Gas network crews need to see inside short runs of main after they have been isolated, purged and certified free of gas. The pipes are steel, relined iron or polyethylene. They run level and vertical, with bends of 1.5 bores centreline radius, branches, slightly oval lengths and small steps at joints. Push-rod cameras stop at the second bend. The crews want a small tethered pipe inspection crawler robot that carries their probe, enters the branch the operator picks, and stays where it is if the power fails in a riser. Inside it is damp and dusty, without standing water.

The crews keep their own tether: a 12-pole M12 cable socket (IEC 61076-2-101, 1.5 A a pole) with a separate strength cord. Their probe is held by three M2 screws on an 8.5 mm circle and needs 12 V, ground and a video pair.

The maker is a small instrument workshop with general machine tools and an electronics bench. It can buy in castings, mouldings, sheet work, printing, gears, springs, heat treatment and finishing.

| Target | Value |
|---|---|
| Volume | 3 a year |
| Bore | 180 to 190 mm |
| Continuous pull along the pipe | 39 N |
| Recovery pull on the cord | 200 N |
| Speed | at least 40 mm/s |
| Probe | 0.1 kg |
| Mass without tether | at most 1.8 kg |
| Length with tether plugged in (launch tube) | at most 480 mm |
| Pointing into a branch | 40° each way, in two planes |
| Levelling the picture | 80° each way |
| Supply | 12 V, 60 W |
| Cost to build | at most €9,000 |

**Design reasoning**

**What the pipe asks**

1. *The riser sets the drive.* At the limits, robot and probe weigh (1.8 + 0.1) × 9.81 = 18.6 N. A pull of 39 N leaves 20 N for the tether. Shared by six wheels it is 6.5 N each.

2. *Grip must come from the walls.* A floor crawler has no normal force in a riser, and magnets do not hold on polyethylene. So the robot braces itself across the bore. Three legs at 120° centre it; two opposed legs would let it tip sideways about their line. A second set of three, 147 mm behind, keeps the body parallel to the pipe.

**Reaching the wall without losing the motors' room**

3. *Legs slide; they do not swing.* A 50 mm swinging arm turns 14° for 12 mm of reach, so a motor lying along it, with its tail 53 mm from the axle, tilts by 13 mm over that length and needs the room to do so. A sliding leg keeps it parallel to the pipe. Each leg carries a bought size 9 rail, whose carriage is screwed to a 3 mm end plate. The tyres cover 176 to 200 mm, so bores of 180 to 190 use 2 to 7 mm of the 12 mm travel.

4. *A sprung strut pushes each leg.* A rigid screw could not follow an oval pipe. The strut is 44 mm between pins, with 10 mm of travel and a 9.7 N/mm spring fitted 0.5 mm short. Pressed in by 2.4 mm it gives 2.9 × 9.7 = 28 N, or 17 N at the tyre in a 180 bore and 21 N in a 190. The full pull then needs friction of 39 / (6 × 17) = 0.38.

5. *Each end has its own spread drive.* One shared screw would save a motor, but the front legs must relax alone in a bend. An M6 screw pushes a three-armed spider. Three struts need 57 to 67 N along the screw; a 0.065 N m gear motor through 30:42 teeth gives about 90 N. The screw locks itself. A brass bush stops the spider after 16 mm.

**Turning six wheels and holding them**

6. *Worm drive, motor along the pipe.* A motor on the axle's own line would put its closed housing 92 mm from the centre with the legs drawn in, where the tyre reaches 88. Bevel gears turn the corner but need a brake. An 18:1 worm does both: its lead angle is atan(0.5/7) = 4.1°, which locks while tooth friction stays above about 0.07. Even at an efficiency of 0.26, 0.028 N m × 18 × 0.26 = 0.13 N m, which is 6.5 N on a 20 mm radius. The teeth carry 29 N against an estimated wear limit of 34 N, so the worm is case-hardened and the wheel is throated phosphor bronze.

7. *Wheel motors point inward.* Pointing outward, the front housings and boots would pass the end plate by 48 mm. Moving the steering joint clear of them makes the robot 483 mm long, over the launch tube's limit.

**Pointing the probe without breaking a gearhead**

8. *Bend, swing and roll each have a 13 mm motor.* Wheel speeds alone can turn the body but cannot aim the probe first. With an estimated 0.22 kg head taken wholly at the hub, 101 mm out, and the probe at 110 mm, lifting needs 0.33 N m; the motors are rated 0.35.

9. *Each works through a slipping cone.* If one guide wheel catches while the robot pulls, 39 N × 80 mm = 3.1 N m reaches the joint, and the gearheads stand 0.5. Gearheads for six times that torque would be larger and heavier. A steel cone in a bronze cup is set to slip at 0.45 N m. Hall sensors behind the clutches read the true angles, so the controller can stop the wheels.

10. *Guide arms yield.* Three free wheels span 195 mm and give 11 mm each on light springs. The same 39 N puts about 330 MPa into a guide rod's 4.47 mm tip where it enters the hub, and rather more at the flat just inside. That rules out 6061, so rods and hub are tempered 42CrMo4, which yields above 650 MPa. The head's two bearings, 18.8 mm apart, see 3,120 / 18.8 = 166 N each against 440 N static.

**Power and tether**

11. Two boards sit in a gasketed box at the rear. All channels at their limits, with probe and logic, take about 3.25 A, or 39 W. The driver board's feed and the ground are each spread over parallel poles, so that every pole stays under 1.5 A. The cord bypasses the 12-pole M12 plug, which fits the crews' socket: it is hitched to an aluminium bar whose two screws reach the end plate. At mid-span, 200 × 24.2 / 4 = 1,210 N mm on a 7 × 2.5 mm section is 166 MPa; 6061-T6 yields near 275.

**Making three a year for €9,000 each**

A €5,000 die spread over one year's robots would take almost a fifth of the cost aim, so metal pieces, springs apart, are cut from stock.

- Legs, brackets, centre block and most joint pieces: milled 6061, with inside corners a cutter can reach. Aluminium keeps the mass down.
- End plates, fork plates and one joint cheek: laser-cut, then reamed for bearings; the forks' key grooves are milled.
- Motor housings, hubs, axles, screws and collars: turned, with related seats cut in one holding. All nine housings share one tube, and eight share one cap.
- Spread gears: hobbed. Worm wheels: milled in a dividing head.
- Worm covers, gear cover and box lid: PA12 powder, which needs no tool.
- Tyres: pressed in a simple two-plate mould, since the grooved tread must be rubber.
- Bought: eleven gear motors on one 13 mm frame, rails, bearings, bushes, disc springs, magnets, sensors, connectors and screws.

**Assembly and service**

1. Press bearings into their housings; build wheels, closed motor housings and legs.
2. Pin the struts to the spiders. Join the half tie rods through the centre block; add lead screws, spiders, stop bushes and end plates.
3. Screw the carriages on, pin the struts to the legs, fit the spread gears.
4. Fit neck and yoke, then the cross, bend motor and head. Set each clutch against a torque gauge before its driven piece covers it.
5. Fit rear cover, anchor and boards. Lay leads in free loops clear of the struts, with 40 mm bows behind the spine for swing and roll.
6. Plug the leads in and press them into slit rubber seals; close the lid. Run in a gauge pipe.

The rear cover comes off with its box shut.

**Check against the brief**

| Target | Verdict |
|---|---|
| 3 a year | met: the tyre mould is the only moulding tool |
| Bore 180 to 190 mm | met: tyres 176 to 200, guides 195 free |
| Pull 39 N | the motors just reach it at a worm efficiency of 0.26, with nothing to spare for drag; unless the greased worm does better, the wheel gearheads need a higher ratio; pull and grip to be tested |
| Cord 200 N | anchor 166 MPa; rest of the path to be tested |
| Speed 40 mm/s | 440/18 rpm on a 40 mm tyre is 51 mm/s with 12 V at the motors; the tether's voltage drop is still to be worked out from its length and cores |
| Probe 0.1 kg | mounting met: three M2 holes on 8.5 mm; supply and video wired, the probe's plug to be agreed; lifting has little margin, so ask for the probe's centre of mass; to be tested |
| Mass 1.8 kg | met by estimate: 6 × 0.12 + 0.72 = 1.44 kg; to be weighed |
| Length 480 mm | met: 434.5 mm with the connector, and room for a probe 58 mm long |
| Pointing 40° | joint range met: at least 45° each way, with the other axis near its middle; inside a branch to be tested |
| Levelling 80° | met: 90° |
| 12 V, 60 W | met: 39 W |
| Holding without power | to be tested, greased and shaken; if it creeps, it needs a brake |
| Bends, branches, steps, ovality | to be tested |
| Damp and dust | to be tested |
| €9,000 | not costed, quotes to be gathered; served by one motor frame, shared housings, cut stock and printed covers |

Open before release:

- At 180 mm the lowest leg has only about 0.4 mm left before its inner stop, so a step there lifts the body. Ask the crews for step height and ovality; the stop may have to move inward.
- The clutches slip from about 5.6 N on one guide wheel, and from less while they hold up the head; the controller must then stop the wheels.
- With bend and swing both at their ends, a cheek meets the yoke; the controller needs a combined limit.
- The worm wheels run close to their wear limit, and pass it at the driver's current limit: 0.3 / 0.0045 = 67 N. Cap the steady current and test their life.
- The front worms and the joint are unsealed; their covers aren't in the model yet.
- The boards have no bus termination; one needs 120 Ω across the pair.

design.py (build123d, millimetres) builds the pieces and their assembly, and ends with product, the parts list, where each made piece names the folder of its shop programs. Its other words: bodies: what moves as one, the first standing still; joins: how the copies of a body hold; joints: a tree, each at 0 in the pose drawn; flexible: thin and springy; stops: copies that meet at the end of a range; loops: pins that close a linkage; couples: gears, screws, belts and cables; followers: pushed along until they touch; springs: their two ends; cables: drawn only; order: each copy with the way it comes from, and how far; show: about six seconds of the product at work; stands: false if it is held, hung or bolted down; yearly: how many are made in a year; spec: the ratings, loads, sizes and flows of such a product; drives: what moves each axis; tools: tool points with their payload. Part 1 of 4:

FILE: design.py
"""Wall-pressing pipe inspection robot: six driven wheels on sliding legs, a two-axis steering joint and a rolling guide head."""
from collections import defaultdict, namedtuple
from math import acos, atan, atan2, cos, degrees, pi, radians, sin, sqrt, tan

from build123d import *


# ---------------------------------------------------------------- sizes
# A leg is laid out in (x, t, r): along the pipe toward its own end plate, across, and out from the centre line.
THIRDS = (0, 120, 240)
WHEELBASE = 147
AXLE_R = 68  # legs drawn in: 176 over the tyres
LEG_TRAVEL = 12  # legs spread: 200 over the tyres
DRIVE_SIDE = 60  # the spread motors and the yoke pin lie midway between two legs
EDGE = 0.3  # chamfer on turned ends, and lead-in of bores
CORNER = 1.6  # milled inside corners
PLATE = 3
M2_CLEAR, M3_CLEAR, M16_CLEAR = 2.2, 3.2, 1.8

# flanged ball bearing MF84ZZ
JOURNAL, BEARING_D, BEARING_W, BEARING_FLANGE_D, BEARING_FLANGE = 4, 8, 3, 9.2, 0.6
SEAT = BEARING_D - 0.01  # N7, a light press
LAND = 5.2  # a shoulder that touches the inner ring only
SHAFT = JOURNAL - 0.02
SHAFT_FLAT, FLAT_L = 1.6, 3.5  # axis to flat, and its length

# all ball bearings, with the outside of the inner ring and the static rating in N
Ball = namedtuple("Ball", "name bore d w flange_d flange inner static")
SMALL_BALL = Ball("MF84ZZ", JOURNAL, BEARING_D, BEARING_W, BEARING_FLANGE_D, BEARING_FLANGE, 5.4, 140)
WORM_BALL = Ball("MF95ZZ", 5, 9, 3, 10.2, 0.6, 6.4, 170)
TAIL_BALL = WORM_BALL._replace(name="MR95ZZ", flange_d=WORM_BALL.d, flange=0)
THRUST_BALL = Ball("F624ZZ", JOURNAL, 13, 5, 15, 1, 6.9, 490)
PIVOT_BALL = Ball("F686ZZ", 6, 13, 5, 15, 1.1, 8.2, 440)
SWING_BALL = Ball("F6702ZZ", 15, 21, 4, 23, 0.8, 16.8, 580)
BALLS = {"Bearing": SMALL_BALL, "Worm bearing": WORM_BALL, "Tail bearing": TAIL_BALL, "Thrust bearing": THRUST_BALL, "Pivot bearing": PIVOT_BALL, "Swing bearing": SWING_BALL}
WORM_SEAT, THRUST_SEAT, PIVOT_SEAT, SWING_SEAT = (ball.d - 0.01 for ball in (WORM_BALL, THRUST_BALL, PIVOT_BALL, SWING_BALL))
SNAP_WIRE, SNAP_GROOVE = 0.8, 1  # round wire snap rings DIN 7993 A, and the cutter of their groove

# drive wheel
TYRE_D, TYRE_W, TYRE_ROUND, RIM_D, RIM_BORE = 40, 8, 2, 33, 29
GROOVES, GROOVE_W, GROOVE_DEEP = 15, 1.6, 0.9
SPOKE_W, SPOKE_T, SPOKE_ROOT, BOSS_D = 8, 5, 4, 10
KEY_HOLE = 1.2  # in one groove of the tread, for the key of the hub's set screw
LEAN = 6.2
HEIGHT = (AXLE_R + TYRE_D / 2 - TYRE_ROUND) * cos(radians(60 - LEAN)) + (TYRE_W / 2 - TYRE_ROUND) * sin(radians(60 - LEAN)) + TYRE_ROUND

# leg and fork
LEG_W, LEG_T, LEG_FOOT, LEG_TOP, STEM_T, LUG_H = 13, 11, 4.5, 47, 5, 4.5
FORK_REACH, FORK_SCREWS_AT, FORK_SCREWS_APART = 29, 25, 6
FORK_SCREWS = [(-FORK_SCREWS_AT, side * FORK_SCREWS_APART / 2) for side in (1, -1)]
KEY_L, KEY_W, KEY_H, KEY_PLAY = 8, 2.5, 0.6, 0.02  # a key on each side of a leg or guide block sets its cheeks in line
FORK_INNER = LEG_T / 2 - BEARING_FLANGE  # middle of the wheel to a bearing's face
WHEEL_LAND = FORK_INNER - 0.05  # leaves 0.1 of end play
LEG_PIN = (-3, 31)
LEG_SLOT_W, LEG_SLOT_TOP = 6.1, 36.2
PIN, PIN_SEAT = 2, 1.98

# miniature rail and carriage, size 9
RAIL_L, RAIL_W, RAIL_H, RAIL_START, RAIL_HOLES = 41, 9, 6.5, 7, (19, 39)
CARRIAGE_L, CARRIAGE_STEEL, CARRIAGE_W, CARRIAGE_H, CARRIAGE_GAP, CARRIAGE_HOLES = 28.9, 18.9, 20, 10, 2, (10, 15)
CARRIAGE_R = RAIL_START + LEG_TRAVEL + CARRIAGE_L / 2
CARRIAGE_SCREWS = [(CARRIAGE_R + i * CARRIAGE_HOLES[0] / 2, j * CARRIAGE_HOLES[1] / 2) for i in (1, -1) for j in (1, -1)]
CARRIAGE_THREAD, CARRIAGE_SCREW_L, WASHER_D, WASHER_T = 3, 6, 6, 0.5
PLATE_X = LEG_W / 2 + CARRIAGE_H  # inner face of an end plate

# 13 mm planetary gear motors of two, three and five stages; the last has no encoder
MOTOR_D, MOTOR_BOSS_D, MOTOR_BOSS_H, MOTOR_SCREWS, MOTOR_SHAFT, MOTOR_SHAFT_L, MOTOR_FLAT = 13, 6, 2, 10, 3, 12, 1
MOTOR_L = {"Wheel": 36, "Spread": 39, "Steering": 41}
END_CAP_D, END_CAP_L, MOTOR_THREAD = 12, 4, 4.5
END_CAP_AT = END_CAP_L / 2 - MOTOR_L["Steering"]  # where the leads leave a steering motor
FACE_SCREWS = [(side * MOTOR_SCREWS / 2, 0) for side in (1, -1)]
STEERING_SHAFT_L = 7.5
D_BORE_L, D_BORE_FLAT, D_BORE_RELIEF = 4.8, MOTOR_FLAT + 0.02, 3.3  # a broached bore for a motor's shaft
WORM_FLOAT = 0.05  # a worm's bore is wider by this all round, so that the shaft takes no side load

# motor housing: nose, tube and cap
HOUSING_D, HOUSING_BORE, NOSE_L, TUBE_L, CAP_L, CAP_WALL, LEAD_HOLE = 16, 13.1, 14.5, 21, 8.5, 1.5, 5
NOSE_WALL = {"Wheel": 6.2, "Spread": 1}
NOSE_SPIGOT, TAIL_SEAT_L, HEAD_ROOM = 0.8, 5, 3  # a wheel motor's nose: its pilot, the tail bearing's seat, and the bores for the heads of the motor's screws
NOSE_SPIGOT_D, NOSE_SCREW_R, NOSE_THREAD = WORM_BALL.flange_d - 0.02, 6.4, 3.6
NOSE_SCREWS = [(NOSE_SCREW_R * cos(radians(a)), NOSE_SCREW_R * sin(radians(a))) for a in (45, 180, 315)]
LUG_R, LUG_W, LUG_T, BAND_D = 10.5, 4.4, 2.5, 17.4
LUG_D = 2 * LUG_R + LUG_W
LUGS = [(LUG_R * cos(radians(a)), LUG_R * sin(radians(a))) for a in (45, 135, 225, 315)]
STEADY_AT, DEEP_STEADY_AT, STEADY_ANGLES = 5.5, 7.3, (0, 90, 270)
COVER_SCREW_AT = 3.3  # the outer screw of a wheel motor's nose, which at the rear holds the worm cover
HOUSING_L = NOSE_L + TUBE_L + CAP_L
SEALS = {"Boot": (14, 5), "Potting": (8, 3.5)}  # length, and the lead that each grips
BARE_LEAD, SENSOR_LEAD = 3, 1

# Worm stage, 18:1, greased; its lead angle of 4.1 degrees locks itself. A case-hardened worm runs in a throated bronze wheel: 29 N on the teeth at the rated torque,
# against a wear load of 34 N. The worm has two ball bearings, 4.8 apart: the one in the bracket takes the thrust, and at the peak they bear 119 and 90 N sideways.
MODULE, BACKLASH = 0.5, 0.05
WORM_PITCH_D, WORM_TEETH, WORM_CENTRES, WORM_T = 7, 18, 8.05, 16.5
WORM_HELIX = degrees(atan(MODULE / WORM_PITCH_D))
WORM_LEAD = round(pi * MODULE / cos(radians(WORM_HELIX)), 3)
WORM_D, WORM_ROOT, WORM_HUB_D = WORM_PITCH_D + 2 * MODULE, WORM_PITCH_D - 2.5 * MODULE, 5.6
WORM_GROOVE = 0.3  # width at the root
WORM_BACKLASH = 0.13  # it lets the cutter reach the wheel's roots
WORM_COLLAR_D, WORM_NECK, WORM_START, WORM_END = 6.2, -5, -2.8, 5
WORM_WHEEL_W, WORM_WHEEL_HUB_D, WORM_WHEEL_BACK, WORM_WHEEL_SCREW_AT = 4.5, 8.2, -7.7, -5.8
WORM_WHEEL_TWIST = degrees(sin(radians(WORM_HELIX)) / (MODULE * WORM_TEETH / 2))  # for each millimetre of its face
THROAT_R = WORM_CENTRES - WORM_TEETH * WORM_LEAD / (2 * pi)  # from the worm's axis to the wheel's pitch circle
WORM_WHEEL_NECK_D, WORM_WHEEL_NECK_AT = 7, -3.9  # the cutter's run-out
MOTOR_R = AXLE_R - WORM_CENTRES
BRACKET_X = LEG_W / 2 + PLATE  # the face that carries the motor
WORM_FLANGE_AT = NOSE_SPIGOT + WORM_BALL.flange - BRACKET_X
WORM_SHOULDER = WORM_FLANGE_AT + WORM_BALL.w - WORM_BALL.flange
WORM_SNAP_AT = WORM_SHOULDER - WORM_BALL.w - SNAP_WIRE / 2
WORM_SPAN, WORM_JOURNAL = 4.8, WORM_BALL.bore - 0.02
WORM_BACK = WORM_SHOULDER - WORM_SPAN - TAIL_BALL.w
BRACKET_FOOT, BRACKET_ROUND = 26, 8.3
AXLE_END = LEG_T / 2 + PLATE - EDGE
AXLE_FLATS = (0, WORM_T + WORM_WHEEL_SCREW_AT)
BRACKET_MOTOR = (-WORM_CENTRES, WORM_T - LEG_T / 2)
WORM_COVER_TOP, WORM_COVER_WALL, WORM_COVER_SEAT, COVER_WASHER_D = 26.5 - LEG_T / 2, 1.2, 0.7, 7

# spring strut, measured from its pin in the spider
STRUT_L, STRUT_TRAVEL, STRUT_SEAT, COLLAR_D, COLLAR_T = 44, 10, 5.5, 8, 1
STRUT_SPRING = dict(wire=1.3, outer=8, active_coils=10, free_length=33.5, fitted_length=STRUT_L - 2 * STRUT_SEAT)  # 9.7 N/mm, 5 to 102 N: it centres the body in a level pipe
PILOT_D, EYE_D, TONGUE_T, EYE_END = 5.2, 5.6, 3, 13.5
GRIP_D, GRIP_L = 5.49, 1.8  # the eye holds the spring by its end coil
BARREL_D, BARREL_BORE, BARREL_LIP, BARREL_TAIL = 6, 3.8, 6, 3  # bore and lip
BARREL_MOUTH = EYE_END + STRUT_TRAVEL - STRUT_L  # from the barrel's own pin
STRUT_ROD, STRUT_ROD_THREAD, STRUT_ROD_HEAD = 3, 4.5, (3.7, 2.5)
STRUT_ROD_L = STRUT_TRAVEL + BARREL_LIP
DRIVER_SLOT = (0.6, 1)

# spider, nut and lead screw
SPIDER_PIN_R, SPIDER_ARM_W, SPIDER_REACH, SPIDER_SLOT_R, SPIDER_D = 7.5, 8, 10.5, 4.4, 23
SPIDER_BACK, SPIDER_FLOOR, SPIDER_TOP, SPIDER_BORE = -6.2, -3.2, 3, 6.4
NUT_D, NUT_L, NUT_SPIGOT, NUT_SPIGOT_L = 12, 3.5, 8, 2.4
SCREW_D, SCREW_PITCH, SCREW_THREAD, SCREW_PLAY = 6, 1, (-61, -12), 0.2
THRUST_COLLAR_D, THRUST_COLLAR_L, THRUST_LAND = 11, 3, 6.2
SCREW_NECK, STOP_BUSH_BORE, STOP_BUSH_HOLE, STOP_BUSH_LIP = 4.7, 4.8, 4.2, 1.2  # drawn in, the three legs stand on a bush in which the lead screw turns
STOP_BUSH_END = PLATE_X - BEARING_FLANGE - SCREW_PLAY / 2
STRUT_RISE = LEG_PIN[1] - SPIDER_PIN_R
SPIDER_X = LEG_PIN[0] - sqrt(STRUT_L**2 - STRUT_RISE**2)
NUT_TRAVEL = LEG_PIN[0] - sqrt(STRUT_L**2 - (STRUT_RISE + LEG_TRAVEL) ** 2) - SPIDER_X
NUT_STOP, STOP_SLEEVE_D, STOP_BUSH_RECESS = 16, 8, (7.4, 0.4)  # after this travel the spider meets the bush's sleeve, which reaches over the end of the thread
STOP_BUSH_START, STOP_SLEEVE_FLOOR = round(SPIDER_X + SPIDER_TOP + NUT_STOP, 1), SCREW_THREAD[1] + SCREW_PITCH / 2
SPIDER_PINS = [(Vector(SPIDER_PIN_R, -SPIDER_ARM_W / 2).rotate(Axis.Z, a), Vector(0, 1).rotate(Axis.Z, a)) for a in THIRDS]

# spine
BLOCK_T, BLOCK_ARM_W, BLOCK_REACH, BLOCK_HUB_D = 12, 10, 23, 18
BLOCK_WEB, ROD_STUD_L = 3, 16  # each tie rod is in two halves, which a stud draws onto a web in the centre block
ROD_D, ROD_R, ROD_L = 5, 18, (WHEELBASE - BLOCK_WEB) / 2 + PLATE_X
BLOCK_X = BLOCK_T / 2 - WHEELBASE / 2  # the centre block's face
PLATE_HUB_D, PLATE_ARM_W, PLATE_REACH, PLATE_TAB_W, PLATE_TAB_REACH = 46, 22, 45, 24, 42.5
POST_R, POST_D = 14, 5
POSTS = [(POST_R * cos(radians(a + DRIVE_SIDE)), POST_R * sin(radians(a + DRIVE_SIDE))) for a in THIRDS]
POST_HOLE, ROD_HOLE, ROD_THREAD = 2.4, ROD_D + 0.1, 7.5

# spread gears, 1.4:1; heights from the end plate's outer face
SCREW_GEAR_TEETH, PINION_TEETH = 42, 30  # the idler is like the pinion
SPREAD_MOTOR_R = ROD_R + MODULE * PINION_TEETH
GEAR_Z, GEAR_W, GEAR_HUB_D, GEAR_HUB_L = 7, 4, 9, 3.3  # middle of the teeth
GEAR_SCREW_AT = -GEAR_W / 2 - GEAR_HUB_L / 2
SCREW_FLAT_AT = PLATE_X + PLATE + GEAR_Z + GEAR_SCREW_AT
STUD_D, STUD_COLLAR, STUD_THREAD, STUD_FLATS, CLIP_GROOVE, CLIP_T = 7, 2, 5, 5.5, 3.2, 0.6
STUD_SHOULDER, STUD_GROOVE = GEAR_Z - GEAR_W / 2 - 0.1, GEAR_Z + GEAR_W / 2 + 0.1
STUD_END = STUD_GROOVE + 1.5

# rear cover, in (u, v): toward the spread motor, and across
WALL, COVER_U, COVER_W, COVER_H = 1.5, (-19, 44), 26, 13
COVER_SCREWS = [at for at in POSTS if at[0] > 0]  # both lie outside the box, so the cover comes off with the box shut
BOX_U, BOX_V, BOX_W, BOX_H, BOX_CORNER = (-62, 2), -4, 42, 18, 2.5
ROOM_L, ROOM_W, ROOM_CORNER = 56, 32, 7  # the sealed room in it, which no screw hole enters
BOX_SCREWS = [(u, side * (BOX_W / 2 - BOX_CORNER)) for u in (BOX_U[0] + BOX_CORNER, BOX_U[1] - BOX_CORNER) for side in (-1, 1)]
GASKET_W, GASKET_T, GASKET_GAP, LID_STOP_D = 3.5, 1.5, 1, 4.4  # the lid comes down on four bosses outside it, and squeezes it by a third
BOARD_L, BOARD_W, BOARD_T, BOARD_U, BOARD_HOLES = 48, 25, 1, -33, [(-21, -9.5), (21, 9.5)]
BOARD_CORNER, BOARD_STAND, BOARD_SPACER = 1, 3.5, 5
# A rubber comb in each side seals the leads. It is greased, takes them through its slits, and is pushed down into a tapered groove, which shuts the slits
SEAL_L, SEAL_T, SEAL_FOOT, SEAL_V, SEAL_TAPER, SEAL_LIP, SEAL_SLIT = 35, 3, 13.8, 18.5, 2.5, 1.5, 0.2
SEAL_OVER, SEAL_SQUEEZE = 0.9, 0.85  # it is so much longer at each end than its groove; the groove's width and its holes are this share of what they grip
LEDGE_W, LEDGE_Z, TIE_SLOT = 4, 14, (1.4, 2)
ANCHOR_W, ANCHOR_L, ANCHOR_T, ANCHOR_STAND, CORD_D, CORD_V = 7, 28.4, 2.5, 1.5, 1.2, -6  # for the tether's strength cord
SOCKETS = [(x, side) for side in (1, -1) for x in (-10.5, 0, 10.5)]  # JST SH, 1 mm pitch
WAYS = {"Motor": 6, "Roll motor": 7, "Probe lead": 4, "Tether": 9, "Steering tether": 10}
BOARDS = {"Driver board": ["Motor"] * 6 + ["Tether"], "Steering board": ["Roll motor", "Motor", "Probe lead", "Motor", "Motor", "Motor", "Steering tether"]}
SOCKET_INSET, SOCKET_DEEP, SOCKET_H, PLUG_GRIP, PLUG_TIGHT, PLUG_Z = 0.7, 4.25, 2.9, 2, 0.04, BOARD_T + 1.5
TETHER_D, TETHER_U, CORE_D = 16, -16, 0.8
# the tether's connector, M12 with 12 poles to IEC 61076-2-101; heights from the lid's top
INLET_THREAD, INLET_THREAD_L, INLET_TAIL, INLET_HEXAGON, INLET_NUT, INLET_D, INLET_END = 16, 7, -10, (20, 4), (19, 3), 12, 14
POLES = [("drives", "drives", "bus", "bus", "ground", "ground"), ("drives", "logic", "video", "video", "ground", "ground")]  # toward the driver board and the steering board
CORE_COLOURS = {"drives": "red", "logic": "orange", "bus": "white", "video": "yellow", "ground": "black"}
CONNECTOR_D, CONNECTOR_L, CONNECTOR_RING, CONNECTOR_THREAD_L = 15, 42, 12, 7
LID_T, LID_H, LID_WALL = 3, 11, 2
TAPPING_PILOT = 1.7
BOARD_Z = [COVER_H + BOARD_STAND + k * (BOARD_T + BOARD_SPACER) for k in (0, 1)]
RIM_Z, ANCHOR_TOP = COVER_H + BOX_H, COVER_H + ANCHOR_STAND + ANCHOR_T
LID_Z = RIM_Z + GASKET_GAP
INLET_Z = LID_Z + LID_H
CONNECTOR_Z = INLET_Z + INLET_END - CONNECTOR_THREAD_L

# Each steering motor works through a bearing of its own and a greased cone clutch, steel in bronze. Two disc springs press it with about 170 N; their screw is set
# against a torque gauge to slip at 0.45 +- 0.02 N m, under the gearhead's limit of 0.5, and thread-locked
# Heights from the motor's face:
PIVOT_WALL, PIVOT_FOOT, PIVOT_COLLAR_D, PIVOT_COLLAR_T = 1.2, 2.2, 7.2, 0.7
PIVOT_TOP = PIVOT_FOOT + PIVOT_BALL.w - PIVOT_BALL.flange  # where the bearing's flange lies
PIVOT_HUB = PIVOT_FOOT + PIVOT_BALL.w + PIVOT_COLLAR_T  # where the cone and the driven hub begin
PIVOT_START, PIVOT_SHAFT = PIVOT_FOOT + 0.2, PIVOT_BALL.bore - 0.02
SLIP_TORQUE, CONE_ANGLE, CONE_L, CONE_WEAR = 0.45, 8, 4.2, 0.2
CONE_END, CUP_MOUTH, CUP_FLOOR = PIVOT_HUB + CONE_L, PIVOT_HUB + CONE_WEAR, PIVOT_HUB + CONE_L + CONE_WEAR
CUP_W, CUP_CORNER, CUP_PLAY, CUP_END, CUP_HOLE, GREASE_HOLE, GREASE_AT = 8.4, 2.6, 0.02, CUP_FLOOR + 0.9, 4.2, 1.2, 10.9  # the cup is a square with round corners
SHIM, DISC_SPRING, DISC_FITTED = (8, 4, 0.2), (8, 4.2, 0.4), 0.48  # DIN 988 and DIN 2093 A 8, which stands 0.6 high when free
CLUTCH_SCREW, CLUTCH_SCREW_L, CLUTCH_THREAD, CLUTCH_HEAD, CLUTCH_SCREW_AT = 4, 5, 3.8, (8, 0.9), CUP_END + SHIM[2] + 2 * DISC_FITTED
CLUTCH_ROOM_D, CLUTCH_ROOM_END = 8.3, 15.5
# Behind each clutch a ring magnet, magnetised across, turns past a linear Hall sensor. Those of bend and swing are bonded so that the sensor reads zero with the head straight;
# the roll has two sensors at a right angle, whose sine and cosine tell every angle of a turn apart
MAGNET, BEND_MAGNET, SWING_MAGNET, SENSOR, SENSOR_HOLE = (12, 8, 3), (16, 12, 3), (20, 16, 2), (1.5, 4, 3), 2
BEND_SENSOR_X, SWING_SENSOR_X, ROLL_SENSOR_R, BEND_LEAD_X, SWING_LEAD_T = -10.5, 12.6, -8.3, -15.5, -12

# steering joint, from the middle of its cross
JOINT_X = 57.5
NECK_POST_L, NECK_D = 11.5, 22
YOKE_BACK = PLATE_X + PLATE + NECK_POST_L + PLATE - JOINT_X
YOKE_BASE, YOKE_NEAR, YOKE_FAR, YOKE_ROOT, CHEEK_W, YOKE_SPIGOT, YOKE_SCREWS = 4.5, 11.5, -16.5, 3.1, 15, (8, 2), (13, 9)
YOKE_SCREW_PLACES = [(i * YOKE_SCREWS[0] / 2, j * YOKE_SCREWS[1] / 2) for i in (1, -1) for j in (1, -1)]
YOKE_STEP = (7, 0.3)  # across the near cheek
YOKE_NOTCH, YOKE_THREAD, YOKE_SCOOP = 4.6, 4, (16, 1.7)  # the scoop's radius and depth clear the swing bearing
BEND_PLATE_SCREWS = [(YOKE_BACK + YOKE_BASE / 2, side * 5) for side in (1, -1)]
BEND_MOTOR_AT, SWING_MOTOR_AT, BEND_BOSS_CHAMFER = YOKE_FAR - PIVOT_TOP, 1.6, 1  # their faces
CROSS_D, CROSS_ARM_W, CROSS_HUB_W, CROSS_FOOT, CROSS_TOP = 17, 9, 13, -8.5, SWING_MOTOR_AT + PIVOT_TOP
CROSS_LAND, CROSS_FAR = YOKE_NEAR - BEARING_FLANGE, BEND_MOTOR_AT + PIVOT_HUB
FRAME_GAP, BRIDGE_X, BRIDGE_T, BRIDGE_WAIST, BRIDGE_SCREWS = 28, 20, 4, 9, 8
SLEEVE_END, SLEEVE_SHOULDER, SLEEVE_VENT = -27, SWING_BALL.flange - FRAME_GAP / 2, (20, -22, 2)  # the vent's angle, height and diameter
SWING_MAGNET_AT = SLEEVE_SHOULDER + 0.3
SWING_HUB_WALL, SWING_HUB_L = 0.8, FRAME_GAP / 2 - SWING_MOTOR_AT - PIVOT_HUB
BUSH_RING_D, CHEEK_REACH = 23.6, BRIDGE_X + BRIDGE_T + 1
CHEEK_SCREWS = [(BRIDGE_X + BRIDGE_T / 2, side * BRIDGE_SCREWS / 2) for side in (1, -1)]
BRIDGE_THREAD, SINK_D, BRIDGE_SPOT = 4, 4.5, (6.4, 1)
PIVOT_THREAD = 4
LEAD_SLEEVE = (SENSOR_HOLE, 1.5, BRIDGE_T)  # where a sensor's lead passes through metal
SWING_OUTLET = 45  # the swing motor's lead leaves toward the far side, so that it has room to bend when the motor nears the end plate
BEND, SWING, ROLL = 2.4, -6, -5

# head
SHORT_PILLAR, SHORT_STUD, LONG_PILLAR, LONG_STUD = 12, 4, 28, 8  # the studs stand out behind the lugs, the long ones with a nut
PILLAR_NUT = (2, 4, 1.6)
HEAD_NOSE_X = BRIDGE_X + BRIDGE_T + SHORT_PILLAR + TUBE_L + NOSE_L
HEAD_PLATE_X = HEAD_NOSE_X - NOSE_L + LUG_T + LONG_PILLAR
ROLL_MOTOR_AT = HEAD_NOSE_X - PIVOT_TOP  # the head's two bearings, in the nose and in the plate, stand 19 apart
HEAD_PLATE_T, HEAD_LUG_T, HEAD_PLATE_BOSS_D = 7.5, 4.5, 15
COUPLING_D, COUPLING_END, COUPLING_GROOVES, COUPLING_GROOVE, COUPLING_SCREWS_AT = 12, 20.2, (13.4, 14.9), (11.2, 0.8), (GREASE_AT, 17.8)  # from the motor's face
HUB_X, HUB_D, HUB_FRONT, HUB_BACK = 101, 12, 4.5, -4.8
HUB_TAIL, HUB_FLAT, HUB_FLAT_AT = ROLL_MOTOR_AT + CLUTCH_ROOM_END - HUB_X, 2.6, ROLL_MOTOR_AT + COUPLING_SCREWS_AT[1] - HUB_X
HUB_SHOULDER = HEAD_PLATE_X + PIVOT_BALL.w - PIVOT_BALL.flange - HUB_X
HUB_SNAP_AT = HUB_SHOULDER - PIVOT_BALL.w - SNAP_WIRE / 2
HUB_SCREW_R, PAYLOAD_THREAD = 4.25, 4  # three set screws for the rods, and between them three M2 holes for a camera or probe
PROBE_SOCKET, PROBE_LEAD, PROBE_BEND = (3.1, 3.7), 1.2, 3.6  # its socket lies flush in the middle of that face; the lead turns out between two rods
PROBE_BORE, PROBE_BORE_END, PROBE_WAY_D, PROBE_WAY_AT, PROBE_WAY_ANGLE = 3.2, -3.4, 2.5, HUB_FRONT - PROBE_SOCKET[1] - PROBE_BEND, 120
PROBE_SLEEVE = (PROBE_WAY_D, PROBE_LEAD, 4)
PROBE_LOOP = [(91, 145, 21), (79, 160, 38), (68, 160, 18), (60, 160, 10), (44, 160, 9.8), (36, 160, 10)]  # its corners along the head, as (x, angle, r)
GUIDE_R, GUIDE_TRAVEL, GUIDE_BLOCK, GUIDE_DOG_R = 80, 11, (20, 62), 29
GUIDE_ARM_W, GUIDE_FORK_REACH, GUIDE_FORK_SCREWS = 11, 26, [(-23, side * FORK_SCREWS_APART / 2) for side in (1, -1)]
GUIDE_ROD, GUIDE_ROD_END, GUIDE_ROD_TIP, GUIDE_ROD_FLAT, GUIDE_ROD_FLAT_L = 5, 50, (4.5, 1.6), 1.8, 2.5
BUSH_D, BUSH_L = 7, 5  # two PTFE-lined bushes span 30 of the rod, so that an arm gives way to a step as high as its travel
GUIDE_BUSHES, WITNESS_D = (GUIDE_BLOCK[0], GUIDE_ROD_END - BUSH_L), 1.2
GUIDE_BORE_D, GUIDE_BORE_END, SPRING_BORE, SPRING_FLOOR = 5.3, GUIDE_ROD_END + GUIDE_TRAVEL + 0.2, 3.2, 33
DOG_D, DOG_L, DOG_SCREW_L, KEYWAY_W, KEYWAY_FLOOR = 2, 1, 5, 2.05, 1.5
GUIDE_SPRING = dict(wire=0.3, outer=3, active_coils=44, free_length=35.5, fitted_length=round(GUIDE_BORE_END - SPRING_FLOOR, 1))  # 0.7 to 1.7 N, which the steering overcomes
GUIDE_D, GUIDE_W, GUIDE_ROUND, GUIDE_BORE = 35, 8, 3, 6
DIMPLES, DIMPLE_R, DIMPLE_D, DIMPLE_DEEP = 8, 11.5, 4.5, 2
GUIDE_FLANGE_D, GUIDE_FLANGE, GUIDE_SCREWS_R = 16, (2.4, 4.4), 5.2
HUB_ARMS = [a + DRIVE_SIDE for a in THIRDS]
KEYWAY_AT, KEYWAY_L = GUIDE_DOG_R - GUIDE_TRAVEL / 2, GUIDE_TRAVEL + DOG_D
GUIDE_SCREWS = [(GUIDE_SCREWS_R * cos(radians(a)), GUIDE_SCREWS_R * sin(radians(a))) for a in THIRDS]


# ---------------------------------------------------------------- turned outlines, as (diameter, z)
def stepped(start, *steps, edge=EDGE):
    """The outline of a turned piece from z = start through steps of (diameter, z at its end), both ends chamfered."""
    points, z = [], start
    for d, end in steps:
        points += [(d, z), (d, end)]
        z = end
    (first, _), (last, _) = points[0], points[-1]
    return [(first - 2 * edge, start), (first, start + edge), *points[1:-1], (last, z - edge), (last - 2 * edge, z)]


def on_cone(z):
    """The point of a clutch's cone at z."""
    return PIVOT_COLLAR_D - 2 * (z - PIVOT_HUB) * tan(radians(CONE_ANGLE)), z


HUB_BLANK = stepped(-WHEEL_LAND, (LAND, -TYRE_W / 2), (RIM_D - 0.05, TYRE_W / 2), (LAND, WHEEL_LAND), edge=0.1)
AXLE = stepped(-AXLE_END, (SHAFT, WORM_T + WORM_WHEEL_W / 2 + EDGE))
WORM_BLANK = stepped(WORM_BACK, (WORM_JOURNAL, WORM_SHOULDER), (WORM_COLLAR_D, WORM_NECK), (WORM_HUB_D, WORM_START), (WORM_D, WORM_END), edge=0.1)
NOSE = stepped(-NOSE_L, (LUG_D, LUG_T - NOSE_L), (HOUSING_D, 0), edge=0.2)
WHEEL_NOSE = [*NOSE, (NOSE_SPIGOT_D, 0), *stepped(0, (NOSE_SPIGOT_D, NOSE_SPIGOT), edge=0.1)[2:]]
TUBE = stepped(0, (LUG_D, LUG_T), (HOUSING_D, TUBE_L - LUG_T), (LUG_D, TUBE_L), edge=0.2)
CAP = stepped(0, (LUG_D, LUG_T), (HOUSING_D, CAP_L), edge=0.2)
EYE = stepped(-EYE_D / 2, (EYE_D, STRUT_SEAT - COLLAR_T), (COLLAR_D, STRUT_SEAT), (GRIP_D, STRUT_SEAT + GRIP_L), (PILOT_D, EYE_END))
BARREL = stepped(BARREL_MOUTH, (PILOT_D, -STRUT_SEAT), (COLLAR_D, COLLAR_T - STRUT_SEAT), (BARREL_D, BARREL_TAIL))
STRUT_ROD_OUTLINE = stepped(-STRUT_ROD_THREAD, (2.5, -1.1), (1.8, 0), (STRUT_ROD - 0.04, STRUT_ROD_L - 1.1), (2.7, STRUT_ROD_L),
                            (STRUT_ROD_HEAD[0], STRUT_ROD_L + STRUT_ROD_HEAD[1]))
LEAD_NUT = stepped(-NUT_L, (NUT_D, 0), (NUT_SPIGOT + 0.04, NUT_SPIGOT_L), edge=0.2)
LEAD_SCREW = stepped(BLOCK_X + THRUST_BALL.flange - THRUST_BALL.w, (SHAFT, BLOCK_X + THRUST_BALL.flange + THRUST_COLLAR_L), (SCREW_NECK, SCREW_THREAD[0]), (SCREW_D, SCREW_THREAD[1]),
                     (SCREW_NECK, STOP_BUSH_END - STOP_BUSH_LIP - SCREW_PLAY / 2), (SHAFT, PLATE_X + PLATE + GEAR_Z + GEAR_W / 2 + EDGE))
THRUST_COLLAR = stepped(0, (THRUST_LAND, 0.4), (THRUST_COLLAR_D, THRUST_COLLAR_L), edge=0.1)
STOP_BUSH = stepped(STOP_BUSH_START, (STOP_SLEEVE_D, LEG_W / 2), (2 * LEG_FOOT, STOP_BUSH_END), edge=0.1)
TIE_ROD = stepped(0, (ROD_D, ROD_L), edge=0.2)
STUD = stepped(-PLATE - STUD_THREAD, (3, -1.1), (2.2, 0), (STUD_D, STUD_SHOULDER), (JOURNAL - 0.04, STUD_GROOVE),
               (CLIP_GROOVE, STUD_GROOVE + CLIP_T + 0.05), (JOURNAL - 0.04, STUD_END), edge=0.2)
SLIP_SPINDLE = [*stepped(PIVOT_START, (PIVOT_SHAFT, PIVOT_FOOT + PIVOT_BALL.w), (PIVOT_COLLAR_D, PIVOT_HUB))[:-2], on_cone(PIVOT_HUB), on_cone(CONE_END)]
CROSS_SLEEVE = [*stepped(SLEEVE_END, (SWING_BALL.bore - 0.02, SLEEVE_SHOULDER), (SWING_MAGNET[1] - 0.05, SWING_MAGNET_AT + SWING_MAGNET[2]), (CROSS_D, CROSS_FOOT), edge=0.2)[:-2],
                (CROSS_D, CROSS_FOOT)]
COUPLING = stepped(PIVOT_HUB, *[step for z in COUPLING_GROOVES for step in ((COUPLING_D, z), (COUPLING_GROOVE[0], z + COUPLING_GROOVE[1]))], (COUPLING_D, COUPLING_END))
HEAD_PLATE = stepped(0, (LUG_D, HEAD_LUG_T), (HEAD_PLATE_BOSS_D, HEAD_PLATE_T), edge=0.2)
HEAD_HUB = stepped(HUB_TAIL, (PIVOT_SHAFT, HUB_SHOULDER), (MAGNET[1] - 0.05, HUB_BACK), (HUB_D, HUB_FRONT))
GUIDE_ROD_OUTLINE = stepped(GUIDE_ROD_TIP[1], (GUIDE_ROD_TIP[0] - 0.03, HUB_D / 2), (GUIDE_ROD - 0.04, GUIDE_ROD_END), edge=0.2)  # plated, it keeps 0.03 of play in its bushes
GUIDE_AXLE = stepped(-AXLE_END, (SHAFT, -WHEEL_LAND), (LAND, -GUIDE_W / 2), (GUIDE_BORE - 0.03, GUIDE_FLANGE[0]), (GUIDE_FLANGE_D, GUIDE_FLANGE[1]),
                     (LAND, WHEEL_LAND), (SHAFT, AXLE_END))


# ---------------------------------------------------------------- sketches and features that pieces share
UP, DOWN = (Align.CENTER, Align.CENTER, Align.MIN), (Align.CENTER, Align.CENTER, Align.MAX)


def half_section(outline):
    """What is revolved about Z for a turned outline."""
    with BuildSketch(Plane.XZ) as section:
        Polygon((0, outline[0][1]), *[(d / 2, z) for d, z in outline], (0, outline[-1][1]), align=None)
    return section.sketch


def inside_corners(sketch):
    """The vertices at which a sketch's outline turns inward."""
    face = sketch.face()
    ring = [Vector(cos(k * pi / 8 + 0.1), sin(k * pi / 8 + 0.1)) * 0.05 for k in range(16)]
    return [v for v in face.outer_wire().vertices() if sum(face.is_inside(Vector(v) + step) for step in ring) > 8]


def star(hub_d, arm_w, reach, angles, tip=0.0, root=CORNER):
    """A round hub with arms; tip is the radius of the arms' corners."""
    with BuildSketch() as outline:
        Circle(hub_d / 2)
        for angle in angles:
            with PolarLocations(reach / 2, 1, angle):
                if tip >= arm_w / 2:
                    SlotOverall(reach, arm_w)
                elif tip:
                    RectangleRounded(reach, arm_w, tip)
                else:
                    Rectangle(reach, arm_w)
        fillet(inside_corners(outline.sketch_local), root)
    return outline.sketch


def lug_ring():
    """The band with four lugs that joins two pieces of a motor housing."""
    return star(BAND_D, LUG_W, LUG_D / 2, (45, 135, 225, 315), tip=LUG_W / 2)


def round_ended(width, reach):
    """A strip that is round about the origin and runs to x = reach."""
    with BuildSketch() as strip:
        Circle(width / 2)
        with Locations((reach / 2, 0)):
            Rectangle(abs(reach), width)
    return strip.sketch


def tooth_form(teeth, helix=0.0, lift=0.0, backlash=BACKLASH):
    """The radii of an involute tooth's root, of the foot of its flank and of its tip, and half its angle at a radius. lift: its profile shift."""
    module, pressure = MODULE / cos(radians(helix)), atan(tan(radians(20)) / cos(radians(helix)))
    pitch = module * teeth / 2
    base, root = pitch * cos(pressure), pitch - 1.25 * MODULE + lift
    low = max(base, root + 0.1 * MODULE)
    involute = lambda r: tan(acos(base / r)) - acos(base / r)
    half = lambda r: (pi * module / 2 - backlash + 2 * lift * tan(pressure)) / (2 * pitch) + involute(pitch) - involute(max(r, low))
    return root, low, pitch + MODULE, half


def gear_outline(teeth, helix=0.0, lift=0.0, backlash=BACKLASH):
    """Involute teeth of 20 degrees, one of them on +X."""
    root, low, tip, half = tooth_form(teeth, helix, lift, backlash)
    at = lambda r, a: (r * cos(a), r * sin(a))
    step = 2 * pi / teeth
    with BuildLine() as tooth:
        for side in (-1, 1):
            ThreePointArc(*[at(r, side * half(r)) for r in (low, (low + tip) / 2, tip)])
            Line(at(root, side * half(low)), at(low, side * half(low)))
        Line(at(tip, -half(tip)), at(tip, half(tip)))
        Line(at(root, half(low)), at(root, step - half(low)))
    return Face(Wire([edge.rotate(Axis.Z, degrees(k * step)) for k in range(teeth) for edge in tooth.edges()]))


def throat(z):
    """How far a worm wheel's teeth rise round the worm, at z from their middle."""
    return THROAT_R - sqrt(THROAT_R**2 - z**2)


def drilled(at, along, d, depth):
    """The room of a hole that starts at a point."""
    return Solid.make_cylinder(d / 2, depth, Plane(at, z_dir=along))


def lead_in(d, z, toward=1):
    """The chamfer at the mouth of a bore that starts at z and runs toward +Z or -Z."""
    return Solid.make_cone(d / 2 + EDGE, d / 2 - EDGE, 2 * EDGE, Plane((0, 0, z), z_dir=(0, 0, toward)))


def radial(angle, r, z):
    """Start and direction of a hole that points at the Z axis."""
    out = Vector(cos(radians(angle)), sin(radians(angle)), 0)
    return out * r + Vector(0, 0, z), -out


def about(z, length=FLAT_L):
    """The ends of a set screw's flat."""
    return z - length / 2, z + length / 2


def flat(distance, z0, z1):
    """What a flat takes from a shaft along Z, on the side of +X, or of -X if the distance is negative."""
    return Solid.make_box(10, 20, z1 - z0, Plane((distance if distance > 0 else distance - 10, -10, z0)))


def d_section(side, play=0.0):
    """The bore for a motor's shaft, with its flat on the side of +X or -X."""
    with BuildSketch() as section:
        Circle(MOTOR_SHAFT / 2 + play)
        with Locations((side * (D_BORE_FLAT + play + 1), 0)):
            Rectangle(2, MOTOR_SHAFT, mode=Mode.SUBTRACT)
    return section.sketch


def d_bore(outline, side, play=0.0):
    """The room of that bore in a turned piece: it begins at the lower end, and is relieved from there on."""
    (_, start), (_, end) = outline[0], outline[-1]
    with BuildPart() as room:
        with BuildSketch(Plane.XY.offset(start)):
            add(d_section(side, play))
        extrude(amount=D_BORE_L)
        add([drilled((0, 0, end), (0, 0, -1), D_BORE_RELIEF, end - start - D_BORE_L), lead_in(MOTOR_SHAFT, start)])
    return room.part


def snap_groove(shaft, z):
    """For a round wire snap ring, half of which stands in it."""
    return Solid.make_torus((shaft - SNAP_WIRE + SNAP_GROOVE) / 2, SNAP_GROOVE / 2, Plane.XY.offset(z))


def cup_outline(wall=0.0):
    """The square of a clutch's cup, or what stands a wall's thickness outside it."""
    with BuildSketch() as square:
        RectangleRounded(CUP_W + 2 * wall, CUP_W + 2 * wall, CUP_CORNER + wall)
    return square.sketch


def clutch_room(face):
    """In a driven hub: the socket for the cup, with its lead-in, and the bore for the springs. face: the plane of the motor's face."""
    with BuildPart() as room:
        extrude(face.offset(PIVOT_HUB) * cup_outline(), CUP_END - PIVOT_HUB)
        loft([face.offset(PIVOT_HUB) * cup_outline(EDGE), face.offset(PIVOT_HUB + EDGE) * cup_outline()])
        with Locations(face.offset(CUP_END)):
            Cylinder(CLUTCH_ROOM_D / 2, CLUTCH_ROOM_END - CUP_END, align=UP)
    return room.part


def pivot_seat(face):
    """The rooms over a steering motor's face, which lies at z = face: for its boss, its two screws and the bearing."""
    return [drilled((0, 0, face), (0, 0, 1), MOTOR_BOSS_D + 0.1, PIVOT_WALL), *[drilled((*at, face), (0, 0, 1), M16_CLEAR, PIVOT_WALL) for at in FACE_SCREWS],
            drilled((0, 0, face + PIVOT_WALL), (0, 0, 1), PIVOT_SEAT, PIVOT_TOP - PIVOT_WALL), lead_in(PIVOT_SEAT, face + PIVOT_TOP, -1)]


def cheek_keys(top):
    """On both sides of a leg or guide block that ends at z = top."""
    with BuildPart() as keys:
        with BuildSketch(Plane.XZ):
            with Locations((0, top - KEY_L / 2)):
                SlotOverall(KEY_L, KEY_W - KEY_PLAY, rotation=90)
        extrude(amount=LEG_T / 2 + KEY_H, both=True)
    return keys.part


def cheek_groove(reach):
    """In a cheek's inner face. Its round end bears on the key, and takes the wheel's load."""
    with BuildPart() as groove:
        with BuildSketch():
            with Locations((-reach, 0)):
                SlotOverall(2 * KEY_L, KEY_W)
        extrude(amount=KEY_H + 0.2)
    return groove.part


# ---------------------------------------------------------------- drive leg
def tyre_as_moulded():
    with BuildPart() as tyre:
        Cylinder(TYRE_D / 2, TYRE_W)
        fillet(tyre.edges().filter_by(GeomType.CIRCLE), TYRE_ROUND)
        Hole(RIM_D / 2)
        with PolarLocations(TYRE_D / 2, GROOVES, 180 / GROOVES):
            Box(2 * GROOVE_DEEP, GROOVE_W, TYRE_W, mode=Mode.SUBTRACT)
    return tyre.part


def make_tyre():
    with BuildPart() as tyre:
        add(tyre_as_moulded())
        add(drilled(*radial(180, TYRE_D / 2, 0), KEY_HOLE, TYRE_D / 2), mode=Mode.SUBTRACT)
    return tyre.part


def make_wheel_hub():
    with BuildPart() as hub:
        revolve(half_section(HUB_BLANK), Axis.Z)
        with BuildSketch(Plane.XY.offset(SPOKE_T / 2), Plane.YX.offset(SPOKE_T / 2)):
            Circle(RIM_BORE / 2)
            Circle(BOSS_D / 2, mode=Mode.SUBTRACT)
        extrude(amount=TYRE_W, mode=Mode.SUBTRACT)
        with BuildSketch() as windows:
            Circle(RIM_BORE / 2 - 0.2)
            with PolarLocations(RIM_D / 4, 3):
                Rectangle(RIM_D / 2, SPOKE_W, mode=Mode.SUBTRACT)
            fillet([v for v in windows.vertices() if Vector(v).length < BOSS_D], SPOKE_ROOT)
            fillet([v for v in windows.vertices() if Vector(v).length > BOSS_D and abs(v.Y) > 1], CORNER)
        extrude(amount=TYRE_W, both=True, mode=Mode.SUBTRACT)
        Hole(JOURNAL / 2)
        add(lead_in(JOURNAL, WHEEL_LAND, -1), mode=Mode.SUBTRACT)
        add(drilled(*radial(180, RIM_D / 2, 0), M2_CLEAR, 4), mode=Mode.SUBTRACT)  # for the key
        add(drilled(*radial(180, RIM_BORE / 2, 0), 2, RIM_BORE / 2), mode=Mode.SUBTRACT)
    return hub.part


def make_wheel_axle():
    with BuildPart() as axle:
        revolve(half_section(AXLE), Axis.Z)
        add([flat(-SHAFT_FLAT, *about(z)) for z in AXLE_FLATS], mode=Mode.SUBTRACT)
    return axle.part


def make_worm_wheel():
    """Throated: its flanks and roots wrap 79 degrees of the worm, and bear on it along a line. A gap lies on +X."""
    sections = [Pos(0, 0, z) * Rot(0, 0, 180 / WORM_TEETH + WORM_WHEEL_TWIST * z) * gear_outline(WORM_TEETH, WORM_HELIX, throat(z), WORM_BACKLASH)
                for z in (k * WORM_WHEEL_W / 4 for k in range(-2, 3))]
    with BuildPart() as wheel:
        loft(sections)
        with Locations((0, 0, WORM_WHEEL_BACK)):
            Cylinder(WORM_WHEEL_NECK_D / 2, -WORM_WHEEL_W / 2 - WORM_WHEEL_BACK, align=UP)
            Cylinder(WORM_WHEEL_HUB_D / 2, WORM_WHEEL_NECK_AT - WORM_WHEEL_BACK, align=UP)
        Hole(JOURNAL / 2)
        add(lead_in(JOURNAL, WORM_WHEEL_BACK), mode=Mode.SUBTRACT)
        add(drilled(*radial(180, 5, WORM_WHEEL_SCREW_AT), 2, 5), mode=Mode.SUBTRACT)
    return wheel.part


def make_worm():
    """Single start, right hand; a crest lies on +X at z = 0. It runs in two bearings, and a collar and a snap ring hold it in the front one."""
    deep = (WORM_D - WORM_ROOT) / 2 + 0.1
    mouth = WORM_GROOVE / 2 + deep * tan(radians(20))
    with BuildSketch(Plane.XZ) as gap:
        Polygon((WORM_ROOT / 2, -WORM_GROOVE / 2), (WORM_ROOT / 2 + deep, -mouth), (WORM_ROOT / 2 + deep, mouth), (WORM_ROOT / 2, WORM_GROOVE / 2), align=None)
    turn = sweep(gap.sketch, Helix(WORM_LEAD, WORM_LEAD, WORM_ROOT / 2), is_frenet=True)
    with BuildPart() as worm:
        revolve(half_section(WORM_BLANK), Axis.Z)
        for k in range(-4, 4):
            add(Pos(0, 0, (k + 0.5) * WORM_LEAD) * turn, mode=Mode.SUBTRACT)
        add([d_bore(WORM_BLANK, -1, WORM_FLOAT), snap_groove(WORM_BALL.bore, WORM_SNAP_AT)], mode=Mode.SUBTRACT)
    return worm.part


def fork_plate(width, reach, screws):
    with BuildPart() as plate:
        extrude(round_ended(width, -reach), PLATE)
        Hole(SEAT / 2)
        add([lead_in(SEAT, 0), cheek_groove(reach)], mode=Mode.SUBTRACT)
        with Locations(*screws):
            Hole(M2_CLEAR / 2)
    return plate.part


def make_fork_plate():
    return fork_plate(LEG_W, FORK_REACH, FORK_SCREWS)

def make_front_motor_bracket():
    """The other cheek of a fork, about the axle: X points outward and Z along the axle."""
    with BuildPart() as bracket:
        with BuildSketch() as cheek:
            with Locations(((LEG_W / 2 - FORK_REACH) / 2, -PLATE / 2)):
                Rectangle(FORK_REACH + LEG_W / 2, LEG_W + PLATE)
            fillet(cheek.vertices().group_by(Axis.X)[-1], 3)
        extrude(amount=PLATE)
        with BuildSketch(Plane.XZ.offset(LEG_W / 2)):
            with Locations(BRACKET_MOTOR):
                Circle(BRACKET_ROUND)
            x, z = BRACKET_MOTOR
            lean = atan2(z - PLATE, x + BRACKET_FOOT) + pi / 2 - acos(BRACKET_ROUND / sqrt((x + BRACKET_FOOT) ** 2 + (z - PLATE) ** 2))
            Polygon((-BRACKET_FOOT, PLATE), (x + BRACKET_ROUND, PLATE), (x + BRACKET_ROUND, z), (x - BRACKET_ROUND * sin(lean), z + BRACKET_ROUND * cos(lean)), align=None)
        extrude(amount=PLATE)
        add([drilled((0, 0, 0), (0, 0, 1), SEAT, PLATE), lead_in(SEAT, 0), cheek_groove(FORK_REACH)], mode=Mode.SUBTRACT)
        add([drilled((*at, 0), (0, 0, 1), M2_CLEAR, PLATE) for at in FORK_SCREWS], mode=Mode.SUBTRACT)
        with Locations(Plane((x, -BRACKET_X, z), z_dir=(0, -1, 0))):
            CounterBoreHole(WORM_SEAT / 2, WORM_BALL.flange_d / 2, BRACKET_X + WORM_FLANGE_AT, PLATE)
            add(lead_in(WORM_BALL.flange_d - EDGE, 0, -1), mode=Mode.SUBTRACT)
        add([drilled((x + v, -BRACKET_X, z + u), (0, 1, 0), M16_CLEAR, PLATE) for u, v in NOSE_SCREWS], mode=Mode.SUBTRACT)
    return bracket.part


def make_rear_motor_bracket():
    return mirror(make_front_motor_bracket(), Plane.XZ)


def make_worm_cover():
    """In the rear bracket's coordinates. Its tongue lies on the motor nose, under the outer screw."""
    x, z = BRACKET_MOTOR
    inner, outer, back, screw_at = x - 7.5, LEG_W / 2, -8, BRACKET_X + COVER_SCREW_AT
    with BuildPart() as cover:
        with BuildSketch(Plane.XY.offset(PLATE)) as hood:
            Polygon((inner, back), (outer, back), (outer, LEG_W / 2 - 0.2), (inner, LEG_W / 2 - 0.2), align=None)
            fillet(hood.vertices().group_by(Axis.Y)[0], 1.5)
        extrude(amount=WORM_COVER_TOP - PLATE)
        with Locations((inner + WORM_COVER_WALL, back + WORM_COVER_WALL, 0)):
            Box(outer - inner - 2 * WORM_COVER_WALL, 20, WORM_COVER_TOP - WALL, align=Align.MIN, mode=Mode.SUBTRACT)
        with Locations((inner, LEG_W / 2 - 0.2, WORM_COVER_TOP - WALL)):
            Box(2 * (x - inner), 12.8, WALL, align=Align.MIN)
        with Locations((x, screw_at, z + HOUSING_D / 2)):
            Cylinder(COVER_SCREW_AT - EDGE, 1, align=UP)
        with Locations((x, screw_at, WORM_COVER_TOP)):
            Hole(1)
        with BuildSketch(Plane.XY.offset(WORM_COVER_TOP)):
            with Locations((x, screw_at)):
                Circle(COVER_WASHER_D / 2 + 0.2)
        extrude(amount=-WORM_COVER_SEAT, mode=Mode.SUBTRACT)
    return cover.part


def make_leg():
    """In the leg's own coordinates: the rail lies on its face toward +X, its foot meets the stop bush when it is drawn in, and the lug there the carriage at full spread."""
    front, pin_x, pin_r = LEG_W / 2, *LEG_PIN
    cheek = pin_x + front
    with BuildPart() as leg:
        with BuildSketch(Plane.XZ) as side:
            Polygon((front - STEM_T, LEG_FOOT), (front + LUG_H, LEG_FOOT), (front + LUG_H, RAIL_START), (front, RAIL_START), (front, LEG_TOP), (-front, LEG_TOP),
                    (-front, pin_r - cheek), (front - STEM_T, pin_r - cheek), align=None)
            fillet(side.vertices().group_by(Axis.X)[0].sort_by(Axis.Y)[0], cheek)
        extrude(amount=LEG_T / 2, both=True)
        add(cheek_keys(LEG_TOP))
        with BuildSketch(Plane.YZ.offset(front - STEM_T)):
            with Locations((0, LEG_SLOT_TOP - 10)):
                RectangleRounded(LEG_SLOT_W, 20, CORNER)
        extrude(amount=-LEG_W, mode=Mode.SUBTRACT)
        add(drilled((pin_x, LEG_T / 2, pin_r), (0, -1, 0), PIN_SEAT, LEG_T), mode=Mode.SUBTRACT)
        add([drilled((x, LEG_T / 2, AXLE_R + r), (0, -1, 0), 2, LEG_T) for r, x in FORK_SCREWS], mode=Mode.SUBTRACT)
        add([drilled((front, 0, r), (-1, 0, 0), 3, LEG_W) for r in RAIL_HOLES], mode=Mode.SUBTRACT)
    return leg.part


def bored_nose(wall, steady_at, angles=STEADY_ANGLES, outline=NOSE):
    with BuildPart() as nose:
        revolve(half_section(outline), Axis.Z)
        extrude(lug_ring(), NOSE_L, both=True, mode=Mode.INTERSECT)
        add([drilled((0, 0, -wall), (0, 0, -1), HOUSING_BORE, NOSE_L), lead_in(HOUSING_BORE, -NOSE_L)], mode=Mode.SUBTRACT)
        Hole(MOTOR_BOSS_D / 2 + 0.05)
        with Locations(*LUGS):
            Hole(M2_CLEAR / 2)
        add([drilled(*radial(a, HOUSING_D / 2, -steady_at), 1.6, 3) for a in angles], mode=Mode.SUBTRACT)
    return nose.part


def make_motor_nose():
    """For a spread motor, whose boss stands through it into the end plate."""
    with BuildPart() as nose:
        add(bored_nose(NOSE_WALL["Spread"], STEADY_AT))
        with Locations(*FACE_SCREWS):
            Hole(M16_CLEAR / 2)
    return nose.part


def make_wheel_motor_nose():
    """Its spigot centres it in the bracket and traps the flange of the worm's front bearing; the tail bearing slides in its bore."""
    with BuildPart() as nose:
        add(bored_nose(NOSE_WALL["Wheel"], DEEP_STEADY_AT, STEADY_ANGLES[1:], WHEEL_NOSE))
        with Locations((0, 0, NOSE_SPIGOT)):
            CounterSinkHole(TAIL_BALL.d / 2, TAIL_BALL.d / 2 + 0.15, NOSE_SPIGOT + TAIL_SEAT_L, 90)
            with PolarLocations(MOTOR_SCREWS / 2, 2, 90):
                CounterBoreHole(M16_CLEAR / 2, HEAD_ROOM / 2, NOSE_SPIGOT + TAIL_SEAT_L)
        with Locations(*NOSE_SCREWS):
            Hole(0.8, NOSE_THREAD)
        add(drilled(*radial(0, HOUSING_D / 2, -COVER_SCREW_AT), 1.6, HOUSING_D / 2), mode=Mode.SUBTRACT)
    return nose.part


def make_roll_motor_nose():
    """Its face holds the rear one of the head's bearings."""
    with BuildPart() as nose:
        add(bored_nose(PIVOT_TOP, DEEP_STEADY_AT))
        add(pivot_seat(-PIVOT_TOP), mode=Mode.SUBTRACT)
    return nose.part


def make_motor_tube():
    with BuildPart() as tube:
        revolve(half_section(TUBE), Axis.Z)
        extrude(lug_ring(), TUBE_L, mode=Mode.INTERSECT)
        Hole(HOUSING_BORE / 2)
        add(lead_in(HOUSING_BORE, TUBE_L, -1), mode=Mode.SUBTRACT)
        with Locations(*LUGS):
            Hole(1)
    return tube.part


def make_motor_cap():
    with BuildPart() as cap:
        revolve(half_section(CAP), Axis.Z)
        extrude(lug_ring(), CAP_L, mode=Mode.INTERSECT)
        Cylinder(HOUSING_BORE / 2, CAP_L - CAP_WALL, align=UP, mode=Mode.SUBTRACT)
        add(lead_in(HOUSING_BORE, 0), mode=Mode.SUBTRACT)
        Hole(LEAD_HOLE / 2)
        with Locations(*LUGS):
            Hole(M2_CLEAR / 2)
    return cap.part


# ---------------------------------------------------------------- spring strut
def make_strut_eye():
    with BuildPart() as eye:
        revolve(half_section([(EYE_D, 0), *EYE[2:]]), Axis.Z)
        Sphere(EYE_D / 2)
        add([flat(side * TONGUE_T / 2, -EYE_D, STRUT_SEAT - COLLAR_T) for side in (1, -1)], mode=Mode.SUBTRACT)
        add(drilled(*radial(0, EYE_D, 0), PIN + 0.03, 2 * EYE_D), mode=Mode.SUBTRACT)
        add(drilled((0, 0, EYE_END), (0, 0, -1), 2.5, STRUT_ROD_THREAD + 2), mode=Mode.SUBTRACT)
    return eye.part


def make_strut_barrel():
    with BuildPart() as barrel:
        revolve(half_section(BARREL), Axis.Z)
        Hole(STRUT_ROD / 2)
        add(drilled((0, 0, BARREL_MOUTH + BARREL_LIP), (0, 0, 1), BARREL_BORE, STRUT_L), mode=Mode.SUBTRACT)
        add(drilled(*radial(0, BARREL_D, 0), PIN + 0.03, 2 * BARREL_D), mode=Mode.SUBTRACT)
    return barrel.part


def make_strut_rod():
    with BuildPart() as rod:
        revolve(half_section(STRUT_ROD_OUTLINE), Axis.Z)
        with Locations((0, 0, STRUT_ROD_OUTLINE[-1][1])):
            Box(DRIVER_SLOT[0], 6, DRIVER_SLOT[1], align=DOWN, mode=Mode.SUBTRACT)
    return rod.part


def coil_spring(wire, outer, fitted_length, **_):
    """The room that its coils take."""
    with BuildPart() as spring:
        Cylinder(outer / 2, fitted_length, align=UP)
        Hole(outer / 2 - wire)
    return spring.part


def make_strut_spring():
    return coil_spring(**STRUT_SPRING)


# ---------------------------------------------------------------- spine and spread drives


def make_end_plate():
    """X points to the spread motor. The same plate, turned over, closes the rear."""
    legs = [a + DRIVE_SIDE for a in THIRDS]
    with BuildPart() as plate:
        with BuildSketch() as outline:
            Circle(PLATE_HUB_D / 2)
            with PolarLocations(PLATE_REACH / 2, 3, DRIVE_SIDE):
                RectangleRounded(PLATE_REACH, PLATE_ARM_W, 3)
            with Locations((PLATE_TAB_REACH / 2, 0)):
                RectangleRounded(PLATE_TAB_REACH, PLATE_TAB_W, 2)
            fillet(inside_corners(outline.sketch_local), 2)
        extrude(amount=PLATE)
        Hole(SEAT / 2)
        add(lead_in(SEAT, 0), mode=Mode.SUBTRACT)
        with PolarLocations(ROD_R, 3):
            Hole(M3_CLEAR / 2)
        with Locations(*[Rot(0, 0, a) * Pos(*at) for a in legs for at in CARRIAGE_SCREWS]):
            Hole(M3_CLEAR / 2)
        with Locations(*POSTS):
            Hole(1)
        with Locations((SPREAD_MOTOR_R, 0)):
            Hole(MOTOR_BOSS_D / 2 + 0.05)
            with GridLocations(1, MOTOR_SCREWS, 1, 2):
                Hole(M16_CLEAR / 2)
    return plate.part


def make_tie_rod():
    with BuildPart() as rod:
        revolve(half_section(TIE_ROD), Axis.Z)
        add([drilled((0, 0, 0), (0, 0, 1), 3, ROD_THREAD), drilled((0, 0, ROD_L), (0, 0, -1), 3, ROD_THREAD)], mode=Mode.SUBTRACT)
    return rod.part


def make_centre_block():
    with BuildPart() as block:
        extrude(star(BLOCK_HUB_D, BLOCK_ARM_W, BLOCK_REACH, THIRDS, tip=1, root=3.5), BLOCK_T / 2, both=True)
        Hole(THRUST_SEAT / 2)
        add([lead_in(THRUST_SEAT, end * BLOCK_T / 2, -end) for end in (1, -1)], mode=Mode.SUBTRACT)
        with PolarLocations(ROD_R, 3):
            Hole(1.5)
        for end in (1, -1):
            with Locations(Plane((0, 0, end * BLOCK_T / 2), (1, 0, 0), (0, 0, end))), PolarLocations(ROD_R, 3):
                CounterSinkHole(ROD_HOLE / 2, ROD_HOLE / 2 + EDGE, (BLOCK_T - BLOCK_WEB) / 2, 90)
    return block.part


def make_thrust_collar():
    """It passes the lead screw's thrust to the inner ring of the bearing in the centre block."""
    with BuildPart() as collar:
        revolve(half_section(THRUST_COLLAR), Axis.Z)
        Hole(JOURNAL / 2)
    return collar.part
